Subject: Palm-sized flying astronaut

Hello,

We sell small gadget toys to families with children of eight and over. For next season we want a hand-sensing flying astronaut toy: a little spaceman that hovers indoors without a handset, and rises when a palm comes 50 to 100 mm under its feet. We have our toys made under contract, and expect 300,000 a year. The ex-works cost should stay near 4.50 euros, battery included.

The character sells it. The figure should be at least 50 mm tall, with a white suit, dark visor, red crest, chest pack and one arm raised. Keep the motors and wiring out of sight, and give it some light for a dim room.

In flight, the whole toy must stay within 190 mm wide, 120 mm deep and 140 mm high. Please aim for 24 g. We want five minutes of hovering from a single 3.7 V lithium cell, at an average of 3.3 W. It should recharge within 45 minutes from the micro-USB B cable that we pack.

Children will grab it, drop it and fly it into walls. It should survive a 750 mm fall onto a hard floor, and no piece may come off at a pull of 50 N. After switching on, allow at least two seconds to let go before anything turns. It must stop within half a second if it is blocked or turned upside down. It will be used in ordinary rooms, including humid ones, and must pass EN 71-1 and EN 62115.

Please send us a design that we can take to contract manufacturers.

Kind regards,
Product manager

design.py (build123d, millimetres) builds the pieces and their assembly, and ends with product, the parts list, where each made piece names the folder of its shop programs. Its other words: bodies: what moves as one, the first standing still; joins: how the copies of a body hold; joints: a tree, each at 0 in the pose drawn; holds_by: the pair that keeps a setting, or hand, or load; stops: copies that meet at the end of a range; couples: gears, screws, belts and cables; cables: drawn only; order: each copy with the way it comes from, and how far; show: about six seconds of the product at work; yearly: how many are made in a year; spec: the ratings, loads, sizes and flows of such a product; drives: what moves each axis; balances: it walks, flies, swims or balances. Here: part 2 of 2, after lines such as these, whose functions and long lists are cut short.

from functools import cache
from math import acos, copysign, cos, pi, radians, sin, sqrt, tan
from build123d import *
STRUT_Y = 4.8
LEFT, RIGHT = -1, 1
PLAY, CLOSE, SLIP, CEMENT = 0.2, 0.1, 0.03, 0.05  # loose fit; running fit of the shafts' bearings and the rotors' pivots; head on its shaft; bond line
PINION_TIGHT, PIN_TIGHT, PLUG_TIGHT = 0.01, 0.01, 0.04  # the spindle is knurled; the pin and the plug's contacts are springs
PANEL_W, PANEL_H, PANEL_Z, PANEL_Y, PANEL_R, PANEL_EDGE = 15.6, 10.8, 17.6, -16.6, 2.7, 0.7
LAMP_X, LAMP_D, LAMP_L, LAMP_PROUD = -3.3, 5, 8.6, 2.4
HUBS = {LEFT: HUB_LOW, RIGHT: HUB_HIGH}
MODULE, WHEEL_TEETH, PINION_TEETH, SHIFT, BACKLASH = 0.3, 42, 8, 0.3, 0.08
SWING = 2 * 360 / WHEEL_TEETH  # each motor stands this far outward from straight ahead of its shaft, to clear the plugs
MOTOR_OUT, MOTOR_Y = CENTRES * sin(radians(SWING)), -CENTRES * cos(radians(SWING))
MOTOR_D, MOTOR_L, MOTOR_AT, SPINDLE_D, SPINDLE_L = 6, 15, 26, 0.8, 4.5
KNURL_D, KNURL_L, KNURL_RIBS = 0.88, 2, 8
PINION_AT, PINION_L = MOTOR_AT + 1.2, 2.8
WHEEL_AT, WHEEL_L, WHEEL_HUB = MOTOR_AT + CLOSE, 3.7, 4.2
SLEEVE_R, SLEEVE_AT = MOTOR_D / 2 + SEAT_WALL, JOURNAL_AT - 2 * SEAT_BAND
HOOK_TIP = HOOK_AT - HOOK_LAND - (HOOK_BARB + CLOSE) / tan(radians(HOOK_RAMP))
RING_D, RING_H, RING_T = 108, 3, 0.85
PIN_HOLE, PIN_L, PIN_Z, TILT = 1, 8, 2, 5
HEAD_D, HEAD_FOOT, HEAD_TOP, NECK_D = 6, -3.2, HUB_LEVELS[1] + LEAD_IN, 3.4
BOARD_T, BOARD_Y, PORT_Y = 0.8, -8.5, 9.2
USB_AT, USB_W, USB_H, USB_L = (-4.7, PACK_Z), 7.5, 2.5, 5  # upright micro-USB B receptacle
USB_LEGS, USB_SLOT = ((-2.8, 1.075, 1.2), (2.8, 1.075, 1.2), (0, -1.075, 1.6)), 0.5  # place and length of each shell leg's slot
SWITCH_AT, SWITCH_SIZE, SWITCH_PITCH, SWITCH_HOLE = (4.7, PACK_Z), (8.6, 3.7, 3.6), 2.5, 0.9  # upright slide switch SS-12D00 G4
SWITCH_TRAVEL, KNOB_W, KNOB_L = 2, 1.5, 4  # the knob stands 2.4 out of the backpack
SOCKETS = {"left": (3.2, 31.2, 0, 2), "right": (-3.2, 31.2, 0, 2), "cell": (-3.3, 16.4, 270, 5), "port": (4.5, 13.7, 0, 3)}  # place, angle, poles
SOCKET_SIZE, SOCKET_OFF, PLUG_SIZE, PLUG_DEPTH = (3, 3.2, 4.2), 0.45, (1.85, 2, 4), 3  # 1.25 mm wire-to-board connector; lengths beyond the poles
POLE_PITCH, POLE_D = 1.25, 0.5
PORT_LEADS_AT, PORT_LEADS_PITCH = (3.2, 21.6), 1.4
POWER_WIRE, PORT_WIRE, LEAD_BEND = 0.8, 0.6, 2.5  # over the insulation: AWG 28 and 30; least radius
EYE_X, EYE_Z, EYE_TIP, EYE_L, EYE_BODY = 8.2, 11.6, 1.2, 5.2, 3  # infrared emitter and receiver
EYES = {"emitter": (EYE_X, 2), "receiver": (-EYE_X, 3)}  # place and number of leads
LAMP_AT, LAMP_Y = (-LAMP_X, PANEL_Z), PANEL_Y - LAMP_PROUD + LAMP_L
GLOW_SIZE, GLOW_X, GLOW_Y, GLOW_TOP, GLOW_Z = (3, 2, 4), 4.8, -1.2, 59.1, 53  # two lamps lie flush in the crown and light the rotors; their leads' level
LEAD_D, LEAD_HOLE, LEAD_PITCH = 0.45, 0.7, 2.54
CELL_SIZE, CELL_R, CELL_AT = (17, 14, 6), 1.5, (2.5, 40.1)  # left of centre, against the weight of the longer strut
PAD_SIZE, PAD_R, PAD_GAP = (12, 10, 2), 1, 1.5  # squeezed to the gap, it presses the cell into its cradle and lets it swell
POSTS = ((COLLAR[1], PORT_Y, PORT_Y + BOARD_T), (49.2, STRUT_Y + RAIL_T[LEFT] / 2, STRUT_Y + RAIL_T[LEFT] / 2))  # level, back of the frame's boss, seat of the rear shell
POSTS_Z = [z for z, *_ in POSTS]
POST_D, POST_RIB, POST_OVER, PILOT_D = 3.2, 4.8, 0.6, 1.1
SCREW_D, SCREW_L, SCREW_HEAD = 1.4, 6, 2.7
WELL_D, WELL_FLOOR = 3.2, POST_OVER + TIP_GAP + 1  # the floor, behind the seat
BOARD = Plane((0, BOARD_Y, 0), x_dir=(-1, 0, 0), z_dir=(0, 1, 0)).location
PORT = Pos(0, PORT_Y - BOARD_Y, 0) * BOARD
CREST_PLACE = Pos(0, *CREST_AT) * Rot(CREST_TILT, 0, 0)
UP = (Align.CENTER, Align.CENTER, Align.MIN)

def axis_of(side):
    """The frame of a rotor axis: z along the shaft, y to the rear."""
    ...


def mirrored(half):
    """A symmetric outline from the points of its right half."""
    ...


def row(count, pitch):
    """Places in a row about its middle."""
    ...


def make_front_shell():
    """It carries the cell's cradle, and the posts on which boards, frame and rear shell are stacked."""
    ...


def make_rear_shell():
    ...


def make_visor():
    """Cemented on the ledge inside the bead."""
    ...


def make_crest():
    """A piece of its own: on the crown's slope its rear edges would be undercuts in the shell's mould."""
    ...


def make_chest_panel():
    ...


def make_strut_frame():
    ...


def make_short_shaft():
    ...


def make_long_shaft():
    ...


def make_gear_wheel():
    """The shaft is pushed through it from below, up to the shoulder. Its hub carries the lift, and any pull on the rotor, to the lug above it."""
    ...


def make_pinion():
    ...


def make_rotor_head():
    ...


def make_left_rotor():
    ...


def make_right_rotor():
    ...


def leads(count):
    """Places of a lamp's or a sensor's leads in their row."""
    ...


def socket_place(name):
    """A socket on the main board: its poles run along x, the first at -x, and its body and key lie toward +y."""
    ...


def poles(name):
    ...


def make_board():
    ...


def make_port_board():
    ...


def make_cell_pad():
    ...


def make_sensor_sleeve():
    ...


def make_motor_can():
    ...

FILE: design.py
def make_motor_spindle():
    with BuildPart() as part:
        with Locations((0, 0, 1.1 - MOTOR_L)):
            Cylinder(SPINDLE_D / 2, MOTOR_L + SPINDLE_L - 1.1, align=UP)
        with BuildSketch(Plane.XY.offset(SPINDLE_L - 0.5)):  # straight knurl
            with PolarLocations(KNURL_D / 2 - 0.1, KNURL_RIBS):
                RegularPolygon(0.1, 4)
        extrude(amount=-KNURL_L)
    return part.part


def make_pivot_pin():
    """A coiled spring pin, ISO 8750, drawn as it sits in its hole."""
    with BuildPart() as part:
        Cylinder((PIN_HOLE + PIN_TIGHT) / 2, PIN_L, align=UP)
        chamfer(part.edges().filter_by(GeomType.CIRCLE), 0.1)
        Cylinder(PIN_HOLE / 2 - 0.18, PIN_L, align=UP, mode=Mode.SUBTRACT)
    return part.part


def make_screw():
    with BuildPart() as part:
        with BuildSketch(Plane.XZ):
            Polygon((0, -SCREW_L), (0.15, -SCREW_L), (SCREW_D / 2, 1.1 - SCREW_L), (SCREW_D / 2, 0), (SCREW_HEAD / 2, 0), (SCREW_HEAD / 2, 0.7), (0.95, 1.15), (0, 1.15), align=None)
        revolve(axis=Axis.Z)
        with Locations((0, 0, 0.5)), PolarLocations(0, 2, angular_range=180):
            Box(1.5, 0.35, 1, align=UP, mode=Mode.SUBTRACT)
    return part.part


def make_cell():
    with BuildPart() as part:
        Box(*CELL_SIZE, align=UP)
        fillet(part.edges(), CELL_R)
    return part.part


def make_usb_socket():
    """Micro-USB B; the mouth, 6.9 x 1.85, looks along +z."""
    with BuildPart() as part:
        with BuildSketch():
            Polygon(mirrored([(USB_W / 2 - 0.9, -USB_H / 2), (USB_W / 2, -0.25), (USB_W / 2, USB_H / 2)]), align=None)
        extrude(amount=USB_L)
        with BuildSketch(Plane.XY.offset(USB_L)):
            Polygon(mirrored([(2.7, -0.9), (3.45, -0.15), (3.45, 0.95)]), align=None)
            with Locations((0, 0.35)):
                Rectangle(5, 0.6, mode=Mode.SUBTRACT)
        extrude(amount=-3.5, mode=Mode.SUBTRACT)
        for x, y, length in USB_LEGS:
            with Locations((x, y, -BOARD_T)):
                Box(length - USB_SLOT, USB_SLOT / 2, BOARD_T, align=UP)
    return part.part


def make_switch_body():
    with BuildPart() as part:
        Box(*SWITCH_SIZE, align=UP)
        with Locations((0, 0, SWITCH_SIZE[2] / 2)):
            Box(KNOB_W + SWITCH_TRAVEL, KNOB_W + CLOSE, SWITCH_SIZE[2], align=UP, mode=Mode.SUBTRACT)
        with Locations((0, 0, -2 * BOARD_T)), GridLocations(SWITCH_PITCH, 0, 3, 1):
            Box(0.5, 0.3, 2 * BOARD_T, align=UP)
    return part.part


def make_switch_knob():
    with BuildPart() as part:
        with Locations((0, 0, SWITCH_SIZE[2] / 2 + CEMENT)):
            Box(KNOB_W, KNOB_W, SWITCH_SIZE[2] / 2 + KNOB_L - CEMENT, align=UP)
        chamfer(part.faces().sort_by(Axis.Z)[-1].edges(), 0.2)
    return part.part


def plug_section(name, play):
    with BuildSketch() as section:
        with Locations((0, SOCKET_OFF)):
            Rectangle(PLUG_SIZE[0] + (SOCKETS[name][-1] - 1) * POLE_PITCH + play, PLUG_SIZE[1] + play)
            with Locations((0, PLUG_SIZE[1] / 2)):
                Rectangle(1 + play, 0.6 + play)  # key
    return section.sketch


def socket(name):
    count, (ends, width, height) = SOCKETS[name][-1], SOCKET_SIZE
    with BuildPart() as part:
        with Locations((0, SOCKET_OFF)):
            Box(ends + (count - 1) * POLE_PITCH, width, height, align=UP)
        with BuildSketch(Plane.XY.offset(height)):
            add(plug_section(name, -PLUG_TIGHT))
        extrude(amount=-PLUG_DEPTH, mode=Mode.SUBTRACT)
        with Locations((0, 0, -2 * BOARD_T)), GridLocations(POLE_PITCH, 0, count, 1):
            Cylinder(POLE_D / 2 - 0.07, 2 * BOARD_T, align=UP)
    return part.part


def plug(name):
    with BuildPart() as part:
        with BuildSketch():
            add(plug_section(name, 0))
        extrude(amount=PLUG_SIZE[2])
    return part.part


def make_socket():
    return socket("left")


def make_plug():
    return plug("left")


def make_cell_socket():
    return socket("cell")


def make_cell_plug():
    return plug("cell")


def make_port_socket():
    return socket("port")


def make_port_plug():
    return plug("port")


def lamp_body(d, length):
    """A leaded lamp's body with its flange on z = 0."""
    with BuildPart() as part:
        with BuildSketch(Plane.XZ):
            with BuildLine():
                Polyline((0, length), (0, 0), (d / 2 + 0.4, 0), (d / 2 + 0.4, 1), (d / 2, 1), (d / 2, length - d / 2))
                RadiusArc((d / 2, length - d / 2), (0, length), -d / 2)
            make_face()
        revolve(axis=Axis.Z)
    return part.part


def make_charge_lamp():
    reach = BOARD_Y + BOARD_T + 0.6 - LAMP_Y
    with BuildPart() as part:
        add(lamp_body(LAMP_D, LAMP_L))
        with Locations(*[(x, 0, -reach) for x in leads(2)]):
            Cylinder(LEAD_D / 2, reach, align=UP)
    return part.part


def with_bent_leads(body, count, rise, reach):
    """A part that looks along +z, its leads bent to +y."""
    with BuildPart() as part:
        add(body)
        for x in leads(count):
            with BuildLine():
                FilletPolyline((x, 0, 0), (x, 0, -rise), (x, reach, -rise), radius=1)
            with BuildSketch():
                with Locations((x, 0)):
                    Circle(LEAD_D / 2)
            sweep()
    return part.part


def make_crown_lamp():
    return with_bent_leads(Box(*GLOW_SIZE, align=UP), 2, GLOW_TOP - GLOW_SIZE[2] - GLOW_Z, GLOW_Y + 0.6 - BOARD_Y)


def eye(count):
    return with_bent_leads(lamp_body(EYE_BODY, EYE_L), count, EYE_Z - EYE_TIP - EYE_L, 0.6 - BOARD_Y)


def make_emitter():
    return eye(EYES["emitter"][1])


def make_receiver():
    return eye(EYES["receiver"][1])


# ---------------------------------------------------------------- assembly

SIDES = (LEFT, RIGHT)
ON_BOARD, ON_PORT = BOARD * Pos(0, 0, BOARD_T), PORT * Pos(0, 0, BOARD_T)
PLUG_SEAT = SOCKET_SIZE[2] - PLUG_DEPTH
SOCKET_PLACES = {name: ON_BOARD * socket_place(name) for name in SOCKETS}
PLUG_PLACES = {name: place * Pos(0, 0, PLUG_SEAT) for name, place in SOCKET_PLACES.items()}
CELL_PLACE = BOARD * Pos(*CELL_AT) * Rot(0, 180, 0)


def hub_of(side):
    return axis_of(side) * Pos(0, 0, HUBS[side])


def motor_of(side):
    return axis_of(side) * Pos(side * MOTOR_OUT, MOTOR_Y, MOTOR_AT)


def eye_of(side):
    return Pos(side * EYE_X, 0, EYE_TIP + EYE_L) * Rot(180, 0, 0)


if __name__ == "__main__":
    wheel, pinion, head, pin, screw = make_gear_wheel(), make_pinion(), make_rotor_head(), make_pivot_pin(), make_screw()
    can, spindle, motor_socket, motor_plug = make_motor_can(), make_motor_spindle(), make_socket(), make_plug()
    sleeve, crown_lamp = make_sensor_sleeve(), make_crown_lamp()
    assembly = Compound(children=[
        Location() * make_front_shell(),  # Front shell-1
        Location() * make_rear_shell(),  # Rear shell-1
        Location() * make_visor(),  # Visor-1
        CREST_PLACE * make_crest(),  # Crest-1
        Location() * make_chest_panel(),  # Chest panel-1
        Location() * make_strut_frame(),  # Strut frame-1
        axis_of(LEFT) * make_short_shaft(),  # Short shaft-1
        axis_of(RIGHT) * make_long_shaft(),  # Long shaft-1
        *[axis_of(side) * Pos(0, 0, WHEEL_AT) * wheel for side in SIDES],  # Gear wheel
        *[motor_of(side) * Pos(0, 0, PINION_AT - MOTOR_AT) * Rot(0, 0, side * SWING) * pinion for side in SIDES],  # Pinion
        *[motor_of(side) * can for side in SIDES],  # Motor can
        *[motor_of(side) * spindle for side in SIDES],  # Motor spindle
        *[hub_of(side) * head for side in SIDES],  # Rotor head
        *[hub_of(side) * Pos(0, PIN_L / 2, PIN_Z) * Rot(90, 0, 0) * pin for side in SIDES],  # Pivot pin
        hub_of(LEFT) * make_left_rotor(),  # Left rotor-1
        hub_of(RIGHT) * make_right_rotor(),  # Right rotor-1
        BOARD * make_board(),  # Board-1
        PORT * make_port_board(),  # Port board-1
        ON_PORT * Pos(*USB_AT) * make_usb_socket(),  # USB socket-1
        ON_PORT * Pos(*SWITCH_AT) * make_switch_body(),  # Switch body-1
        ON_PORT * Pos(*SWITCH_AT) * Pos(SWITCH_TRAVEL / 2, 0) * make_switch_knob(),  # Switch knob-1
        *[SOCKET_PLACES[name] * motor_socket for name in ("left", "right")],  # Socket
        *[PLUG_PLACES[name] * motor_plug for name in ("left", "right")],  # Plug
        SOCKET_PLACES["cell"] * make_cell_socket(),  # Cell socket-1
        PLUG_PLACES["cell"] * make_cell_plug(),  # Cell plug-1
        SOCKET_PLACES["port"] * make_port_socket(),  # Port socket-1
        PLUG_PLACES["port"] * make_port_plug(),  # Port plug-1
        *[Pos(side * GLOW_X, GLOW_Y, GLOW_TOP - GLOW_SIZE[2]) * Rot(0, 0, 180) * crown_lamp for side in SIDES],  # Crown lamp
        Pos(LAMP_X, LAMP_Y, PANEL_Z) * Rot(90, 0, 0) * make_charge_lamp(),  # Charge lamp-1
        eye_of(LEFT) * make_emitter(),  # Infrared emitter-1
        eye_of(RIGHT) * make_receiver(),  # Infrared receiver-1
        *[eye_of(side) * Pos(0, 0, 1) * sleeve for side in SIDES],  # Sensor sleeve
        CELL_PLACE * make_cell_pad(),  # Cell pad-1
        CELL_PLACE * Pos(0, 0, PAD_GAP) * make_cell(),  # Cell-1
        *[Pos(0, seat + WELL_FLOOR, z) * Rot(-90, 0, 0) * screw for z, _, seat in POSTS],  # Screw
    ])


def point(place, x=0, y=0, z=0):
    return [round(v, 3) for v in (place * Pos(x, y, z)).position]


def way(place, x=0, y=0, z=1):
    return [round(v, 5) for v in (place * Pos(x, y, z)).position - place.position]


def made(folder, material, finish):
    return {"folder": folder, "material": material, "finish": finish}


def drive_steps(n, side, shaft_name):
    """The motor is pressed in until its hook snaps, and the wheel laid in its nest; the shaft passes up through wheel and lugs, and is pressed home in the wheel."""
    axis = axis_of(side)
    return [
        {"put": [f"@motor {n}"], "from": way(axis, z=-1), "travel": round(MOTOR_AT + SPINDLE_L - HOOK_TIP + 1)},
        {"put": [f"Gear wheel-{n}"], "from": [0, 1, 0], "travel": 15},
        {"put": [shaft_name], "from": way(axis, z=-1), "travel": HUBS[side] + HEAD_TOP - SLEEVE_AT},
    ]


def motor_group(n, side):
    return {"group": f"motor {n}", "steps": [{"put": [f"Motor can-{n}", f"Motor spindle-{n}"]}, {"put": [f"Pinion-{n}"], "from": way(axis_of(side)), "travel": 6}]}


def rotor_steps(n, side, rotor_name):
    """The flats line up the holes of head and shaft. The pin is driven at the works, so no rotor can come off or change sides."""
    return [
        {"put": [f"Rotor head-{n}"], "from": way(axis_of(side)), "travel": HEAD_TOP - HEAD_FOOT + 1},
        {"put": [rotor_name], "from": way(axis_of(side)), "travel": 8},
        {"put": [f"Pivot pin-{n}"], "path": [[0, -PIN_L - 0.3, 0], way(axis_of(side), z=6)]},
    ]


def plug_tops(name):
    """Where the leads enter a plug, from its first pole on."""
    return [point(ON_BOARD * pole, 0, SOCKET_OFF, PLUG_SEAT + PLUG_SIZE[2]) for pole in poles(name)]


def lead(d, colour, *through):
    return {"d": d, "finish": f"{colour} plastic", "through": [["figure", at, heading] for at, heading in through]}


def motor_leads(side, name):
    """From a motor's end cap round behind its can, and up beside the boss to the plug."""
    cap = motor_of(side) * Pos(0, MOTOR_D / 3, -MOTOR_L)
    return [lead(POWER_WIRE, colour,
                 (point(cap, dx), way(cap, z=-1)),
                 (point(cap, dx, LEAD_BEND, -LEAD_BEND), [0, 1, 0]),
                 (point(cap, dx, 2 * LEAD_BEND), [side, 0, 4]),
                 ([x + side * PLAY, y + 2 * LEAD_BEND, z - LEAD_BEND], [0, -1, 2]),
                 ([x, y, z], [0, -1, 0]))
            for colour, dx, (x, y, z) in zip(("red", "blue"), row(2, -POLE_PITCH), plug_tops(name))]


def cell_leads():
    """Down the front of the board, through the notch in its edge, and round into the plug."""
    colours, notch = ("red", "black", "white", "black", "red"), 2 * LEAD_BEND
    return [lead(POWER_WIRE, colour,
                 (point(CELL_PLACE, CELL_AT[0] + POST_D + dx, -CELL_SIZE[1] / 2, PAD_GAP + CELL_R), [0, 0, -1]),
                 ([notch + dx, BOARD_Y - PAD_GAP, POSTS_Z[0]], [1, 0, -4]),
                 ([x + notch, BOARD_Y + BOARD_T + LEAD_BEND / 2, z], [0, 1, 0]),
                 ([x + notch, y, z], [0, 1, 0]),
                 ([x + LEAD_BEND, y + LEAD_BEND, z], [-1, 0, 0]),
                 ([x, y, z], [0, -1, 0]))
            for colour, dx, (x, y, z) in zip(colours, row(len(colours), -POWER_WIRE - PLAY), plug_tops("cell"))]


def port_leads():
    """Soldered into the port board; the loop lets the plug go in before that board is seated."""
    (u, v), colours = PORT_LEADS_AT, ("red", "black", "yellow")
    return [lead(PORT_WIRE, colour,
                 (point(PORT, u + du, v), [0, -1, 0]),
                 ([x, STRUT_Y + 1, (v + z) / 2], [0, 0, -1]),
                 ([x, y, z], [0, -1, 0]))
            for colour, du, (x, y, z) in zip(colours, row(len(colours), PORT_LEADS_PITCH), plug_tops("port"))]


ROTORS = ((1, LEFT, "lower", "Short shaft-1", "Left rotor-1"), (2, RIGHT, "upper", "Long shaft-1", "Right rotor-1"))
RATIO = WHEEL_TEETH / PINION_TEETH
MOTOR = "coreless DC motor 6 x 15, 3.7 V, 1.6 ohm, 52000 rpm, knurled 0.8 shaft, with leads"
SWITCH = "slide switch SS-12D00 G4, SPDT, upright, knob 4 long, 0.3 A"
PLUGGED = (("Plug-1", "Socket-1"), ("Plug-2", "Socket-2"), ("Cell plug-1", "Cell socket-1"), ("Port plug-1", "Port socket-1"))

product = {
    "name": "Hand-sensing flying astronaut",
    "yearly": 300000,
    "pieces": {
        "Front shell": made("front_shell", "ABS", "white plastic"),
        "Rear shell": made("rear_shell", "ABS", "white plastic"),
        "Visor": made("visor", "ABS", "black plastic"),
        "Crest": made("crest", "ABS", "#d8242c plastic"),
        "Chest panel": made("chest_panel", "ABS", "#77767a plastic"),
        "Strut frame": made("strut_frame", "PA6", "white plastic"),
        "Short shaft": made("short_shaft", "acetal (POM)", "white plastic"),
        "Long shaft": made("long_shaft", "acetal (POM)", "white plastic"),
        "Gear wheel": made("gear_wheel", "acetal (POM)", "white plastic"),
        "Pinion": made("pinion", "PA6", "white plastic"),
        "Rotor head": made("rotor_head", "zinc", "nickel"),
        "Left rotor": made("left_rotor", "PP", "white plastic"),
        "Right rotor": made("right_rotor", "PP", "white plastic"),
        "Board": made("board", "FR4", "green plastic"),
        "Port board": made("port_board", "FR4", "green plastic"),
        "Cell pad": made("cell_pad", "foam", "dark grey foam"),
        "Sensor sleeve": made("sensor_sleeve", "silicone", "black rubber"),
        "Motor can": {"bought": MOTOR, "material": "steel", "finish": "nickel", "grams": 1.6},
        "Motor spindle": {"bought": MOTOR, "material": "steel", "finish": "steel", "grams": 0.1},
        "Pivot pin": {"bought": "coiled spring pin ISO 8750 1 x 8", "material": "spring steel", "finish": "steel", "grams": 0.03},
        "Screw": {"bought": "TAPPING 1.4x6"},
        "Cell": {"bought": "lithium polymer cell 601417, 3.7 V 75 mAh, 25C steady and 50C burst, with protection circuit, 10k thermistor and five leads", "finish": "aluminium", "grams": 2.3},
        "USB socket": {"bought": "micro-USB B socket, upright, with through-hole legs, 5 V 1.8 A", "finish": "nickel", "grams": 0.2},
        "Switch body": {"bought": SWITCH, "finish": "nickel", "grams": 0.24},
        "Switch knob": {"bought": SWITCH, "finish": "black plastic", "grams": 0.02},
        "Socket": {"bought": "keyed socket 1.25 mm, 2 poles, upright, 2 A", "finish": "#efe9d8 plastic", "grams": 0.06},
        "Plug": {"bought": "keyed plug 1.25 mm, 2 poles, 2 A", "finish": "#efe9d8 plastic", "grams": 0.03},
        "Cell socket": {"bought": "keyed socket 1.25 mm, 5 poles, upright, 2 A a pole", "finish": "#efe9d8 plastic", "grams": 0.11},
        "Cell plug": {"bought": "keyed plug 1.25 mm, 5 poles, 2 A a pole", "finish": "#efe9d8 plastic", "grams": 0.06},
        "Port socket": {"bought": "keyed socket 1.25 mm, 3 poles, upright, 2 A", "finish": "#efe9d8 plastic", "grams": 0.08},
        "Port plug": {"bought": "keyed plug 1.25 mm, 3 poles, 2 A, with leads", "finish": "#efe9d8 plastic", "grams": 0.04},
        "Crown lamp": {"bought": "blue LED, rectangular 2 x 3 x 4, 3 V 20 mA", "finish": "#e8ecf4 plastic", "grams": 0.06},
        "Charge lamp": {"bought": "red LED 5 mm, 2 V 20 mA", "finish": "#d8242c plastic", "grams": 0.25},
        "Infrared emitter": {"bought": "infrared LED 3 mm, 940 nm, 1.3 V 50 mA", "finish": "#8890b0 plastic", "grams": 0.1},
        "Infrared receiver": {"bought": "infrared receiver 38 kHz, 3 mm round head, 2.7 to 5.5 V", "finish": "black plastic", "grams": 0.12},
    },
    "bodies": {
        "figure": ["Front shell-1"],
        **{f"{name} shaft": [shaft_name, f"Gear wheel-{n}", f"Rotor head-{n}", f"Pivot pin-{n}"] for n, _, name, shaft_name, _ in ROTORS},
        **{f"{name} ring": [rotor_name] for _, _, name, _, rotor_name in ROTORS},
        **{f"{name} armature": [f"Motor spindle-{n}", f"Pinion-{n}"] for n, _, name, *_ in ROTORS},
        "knob": ["Switch knob-1"],
    },
    "joins": [
        *[[trim, "Front shell-1", "glue"] for trim in ("Visor-1", "Crest-1", "Chest panel-1")],
        *[[part, "Board-1", "solder"] for part in (*[name for _, name in PLUGGED], "Charge lamp-1", "Crown lamp-1", "Crown lamp-2", "Infrared emitter-1", "Infrared receiver-1")],
        *[[part, "Port board-1", "solder"] for part in ("USB socket-1", "Switch body-1")],
        # The plugs hold by their spring contacts, the sleeves are stretched on, and the pad is adhesive tape
        *[[*pair, "press"] for pair in PLUGGED],
        ["Sensor sleeve-1", "Infrared emitter-1", "press"],
        ["Sensor sleeve-2", "Infrared receiver-1", "press"],
        ["Cell pad-1", "Board-1", "glue"],
        ["Cell-1", "Cell pad-1", "glue"],
        *[join for n, _, _, shaft_name, _ in ROTORS for join in (
            [f"Motor can-{n}", "Strut frame-1", "press"],
            [f"Motor can-{n}", "Strut frame-1", "snap"],
            [f"Pinion-{n}", f"Motor spindle-{n}", "press"],
            [f"Gear wheel-{n}", shaft_name, "press"],
            [f"Pivot pin-{n}", shaft_name, "press"],
            [f"Pivot pin-{n}", f"Rotor head-{n}", "press"])],
    ],
    "joints": [
        *[joint for _, side, name, *_ in ROTORS for joint in (
            {"name": f"{name} rotor", "type": "hinge", "on": "figure", "moves": f"{name} shaft", "at": point(hub_of(side)), "axis": way(axis_of(side))},
            {"name": f"{name} tilt", "type": "hinge", "on": f"{name} shaft", "moves": f"{name} ring", "at": point(hub_of(side), z=PIN_Z), "axis": [0, 1, 0], "range": [-TILT, TILT], "holds_by": "load"},
            {"name": f"{name} motor", "type": "hinge", "on": "figure", "moves": f"{name} armature", "at": point(motor_of(side)), "axis": way(axis_of(side))})],
        {"name": "switch", "type": "slide", "on": "figure", "moves": "knob", "at": point(ON_PORT, *SWITCH_AT, SWITCH_SIZE[2]), "axis": [1, 0, 0], "range": [0, SWITCH_TRAVEL], "holds_by": ["Switch knob-1", "Switch body-1"]},
    ],
    "stops": [
        *[{"joint": f"{name} tilt", "at": end, "between": [rotor_name, f"Rotor head-{n}"]} for n, _, name, _, rotor_name in ROTORS for end in (-TILT, TILT)],
        *[{"joint": "switch", "at": end, "between": ["Switch knob-1", "Switch body-1"]} for end in (0, SWITCH_TRAVEL)],
    ],
    "couples": [{"follows": f"{name} motor", "drive": f"{name} rotor", "ratio": -RATIO, "between": [f"Pinion-{n}", f"Gear wheel-{n}"]} for n, _, name, *_ in ROTORS],
    # A motor gives 0.68 mN m an ampere. Through 5.25 to 1 at 90 % that is 2.2 at the rotor for 0.7 A, and 6.0 at stall on this cell, 1.87 A.
    # Hover takes 2.0 at 4300 rpm, 0.62 A and 2.6 V; full drive reaches 4950 rpm at 0.84 A and lifts 1.3 times the weight.
    "drives": [{"joint": f"{name} rotor", "by": [f"Motor can-{n}", f"Motor spindle-{n}"], "rated": 0.0022, "peak": 0.006, "speed": 29700, "brake": False} for n, _, name, *_ in ROTORS],
    "balances": True,
    # Rails: VBUS, 5 V 0.15 A, from the USB socket by the port plug to the charger U2, the charge lamp and the controller's input DOCK.
    #   VBAT, 3.7 V, from the cell by the cell plug to U2 and the main transistor Q3 (12 A). The plug has two poles and two AWG 28 leads each way, 4 A,
    #   laid + - thermistor - +, the same from either end. VSW, 3.7 V, from Q3 to both motors, the controller U1, sensors and crown lamps.
    #   VSW carries 0.9 A in hover and 1.7 A in a climb (cell: 1.9 A steady), and at most 3.7 A for 0.1 s if both rotors are blocked (cell: 3.75 A burst).
    # The switch on the backpack reaches Q3's gate by the port plug: off cuts VSW, and so both drives, whatever Q1, Q2 or U1 do.
    # Lower motor: Q1 (5.7 A) and shunt R12, red and blue AWG 28 lead to Plug-1 (2 A; 1.87 A at stall). Upper motor: Q2 and R13, Plug-2, crossed for the other sense.
    # U1 reads both shunts at every pulse. Over 1.2 A in either for 0.1 s (0.6 J, 1 K in the can) it stops both motors until the toy is switched off and on.
    #   It stops them too when the ball switch SW2 shows the toy turned over for 0.3 s. It starts them 3 s after switching on, by a ramp of 3 s, and never while DOCK is high.
    # U2 charges with 0.15 A, only while the cell's thermistor reads 0 to 45 C. Emitter and receiver go to U1. There are no brakes or encoders.
    # U1's program is loaded at the test pads and is not written here
    "cables": [*motor_leads(LEFT, "left"), *motor_leads(RIGHT, "right"), *cell_leads(), *port_leads()],
    "order": [
        *[motor_group(n, side) for n, side, *_ in ROTORS],
        {"group": "drive", "steps": [{"put": ["Strut frame-1"]}, *[step for n, side, _, shaft_name, _ in ROTORS for step in drive_steps(n, side, shaft_name)]]},
        {"group": "board", "steps": [
            {"put": ["Board-1"]},
            {"put": [*[name for _, name in PLUGGED], "Crown lamp-1", "Crown lamp-2", "Infrared emitter-1", "Infrared receiver-1"], "from": [0, 1, 0], "travel": 8},
            {"put": ["Charge lamp-1", "Cell pad-1"], "from": [0, -1, 0], "travel": 8},
            {"put": ["Sensor sleeve-1", "Sensor sleeve-2"], "from": [0, 0, -1], "travel": 8},
            {"put": ["Cell-1"], "from": [0, -1, 0], "travel": 12},
            {"put": ["Cell plug-1"], "from": [0, 1, 0], "travel": 8}]},
        {"group": "port", "steps": [
            {"put": ["Port board-1"]},
            {"put": ["USB socket-1"], "from": [0, 1, 0], "travel": 8},
            {"put": ["Switch body-1", "Switch knob-1"], "from": [0, 1, 0], "travel": 8}]},
        {"put": ["Front shell-1"]},
        {"put": ["Visor-1", "Chest panel-1"], "from": [0, -1, 0], "travel": 15},
        {"put": ["Crest-1"], "from": way(CREST_PLACE), "travel": 8},
        {"put": ["@board"], "from": [0, 1, 0], "travel": 35},
        {"put": ["@drive"], "from": [0, 1, 0], "travel": 25},
        {"put": ["Plug-1", "Plug-2", "Port plug-1"], "from": [0, 1, 0], "travel": 20},
        {"put": ["@port"], "from": [0, 1, 0], "travel": 8},
        {"put": ["Rear shell-1"], "from": [0, 1, 0], "travel": 25},
        {"put": ["Screw-1", "Screw-2"], "from": [0, 1, 0], "travel": 25},
        *[step for n, side, _, _, rotor_name in ROTORS for step in rotor_steps(n, side, rotor_name)],
    ],
    "show": [
        {"move": {"switch": SWITCH_TRAVEL}, "seconds": 0.5},
        {"light": True, "seconds": 0.5},
        {"move": {"lower rotor": -360, "upper rotor": 360}, "seconds": 1.2},
        {"move": {"lower rotor": -1440, "upper rotor": 1440, "lower tilt": TILT, "upper tilt": TILT}, "seconds": 1.3, "steady": True},
        {"move": {"lower rotor": -2520, "upper rotor": 2520, "lower tilt": -TILT, "upper tilt": -TILT}, "seconds": 1.3, "steady": True},
        {"move": {"lower rotor": -3600, "upper rotor": 3600, "lower tilt": 0, "upper tilt": 0}, "seconds": 1.3, "steady": True},
    ],
    "spec": {"size": [165, RING_D, 120], "grams": 24, "volts": 3.7, "watts": 3.3, "run_hours": 0.083},
}
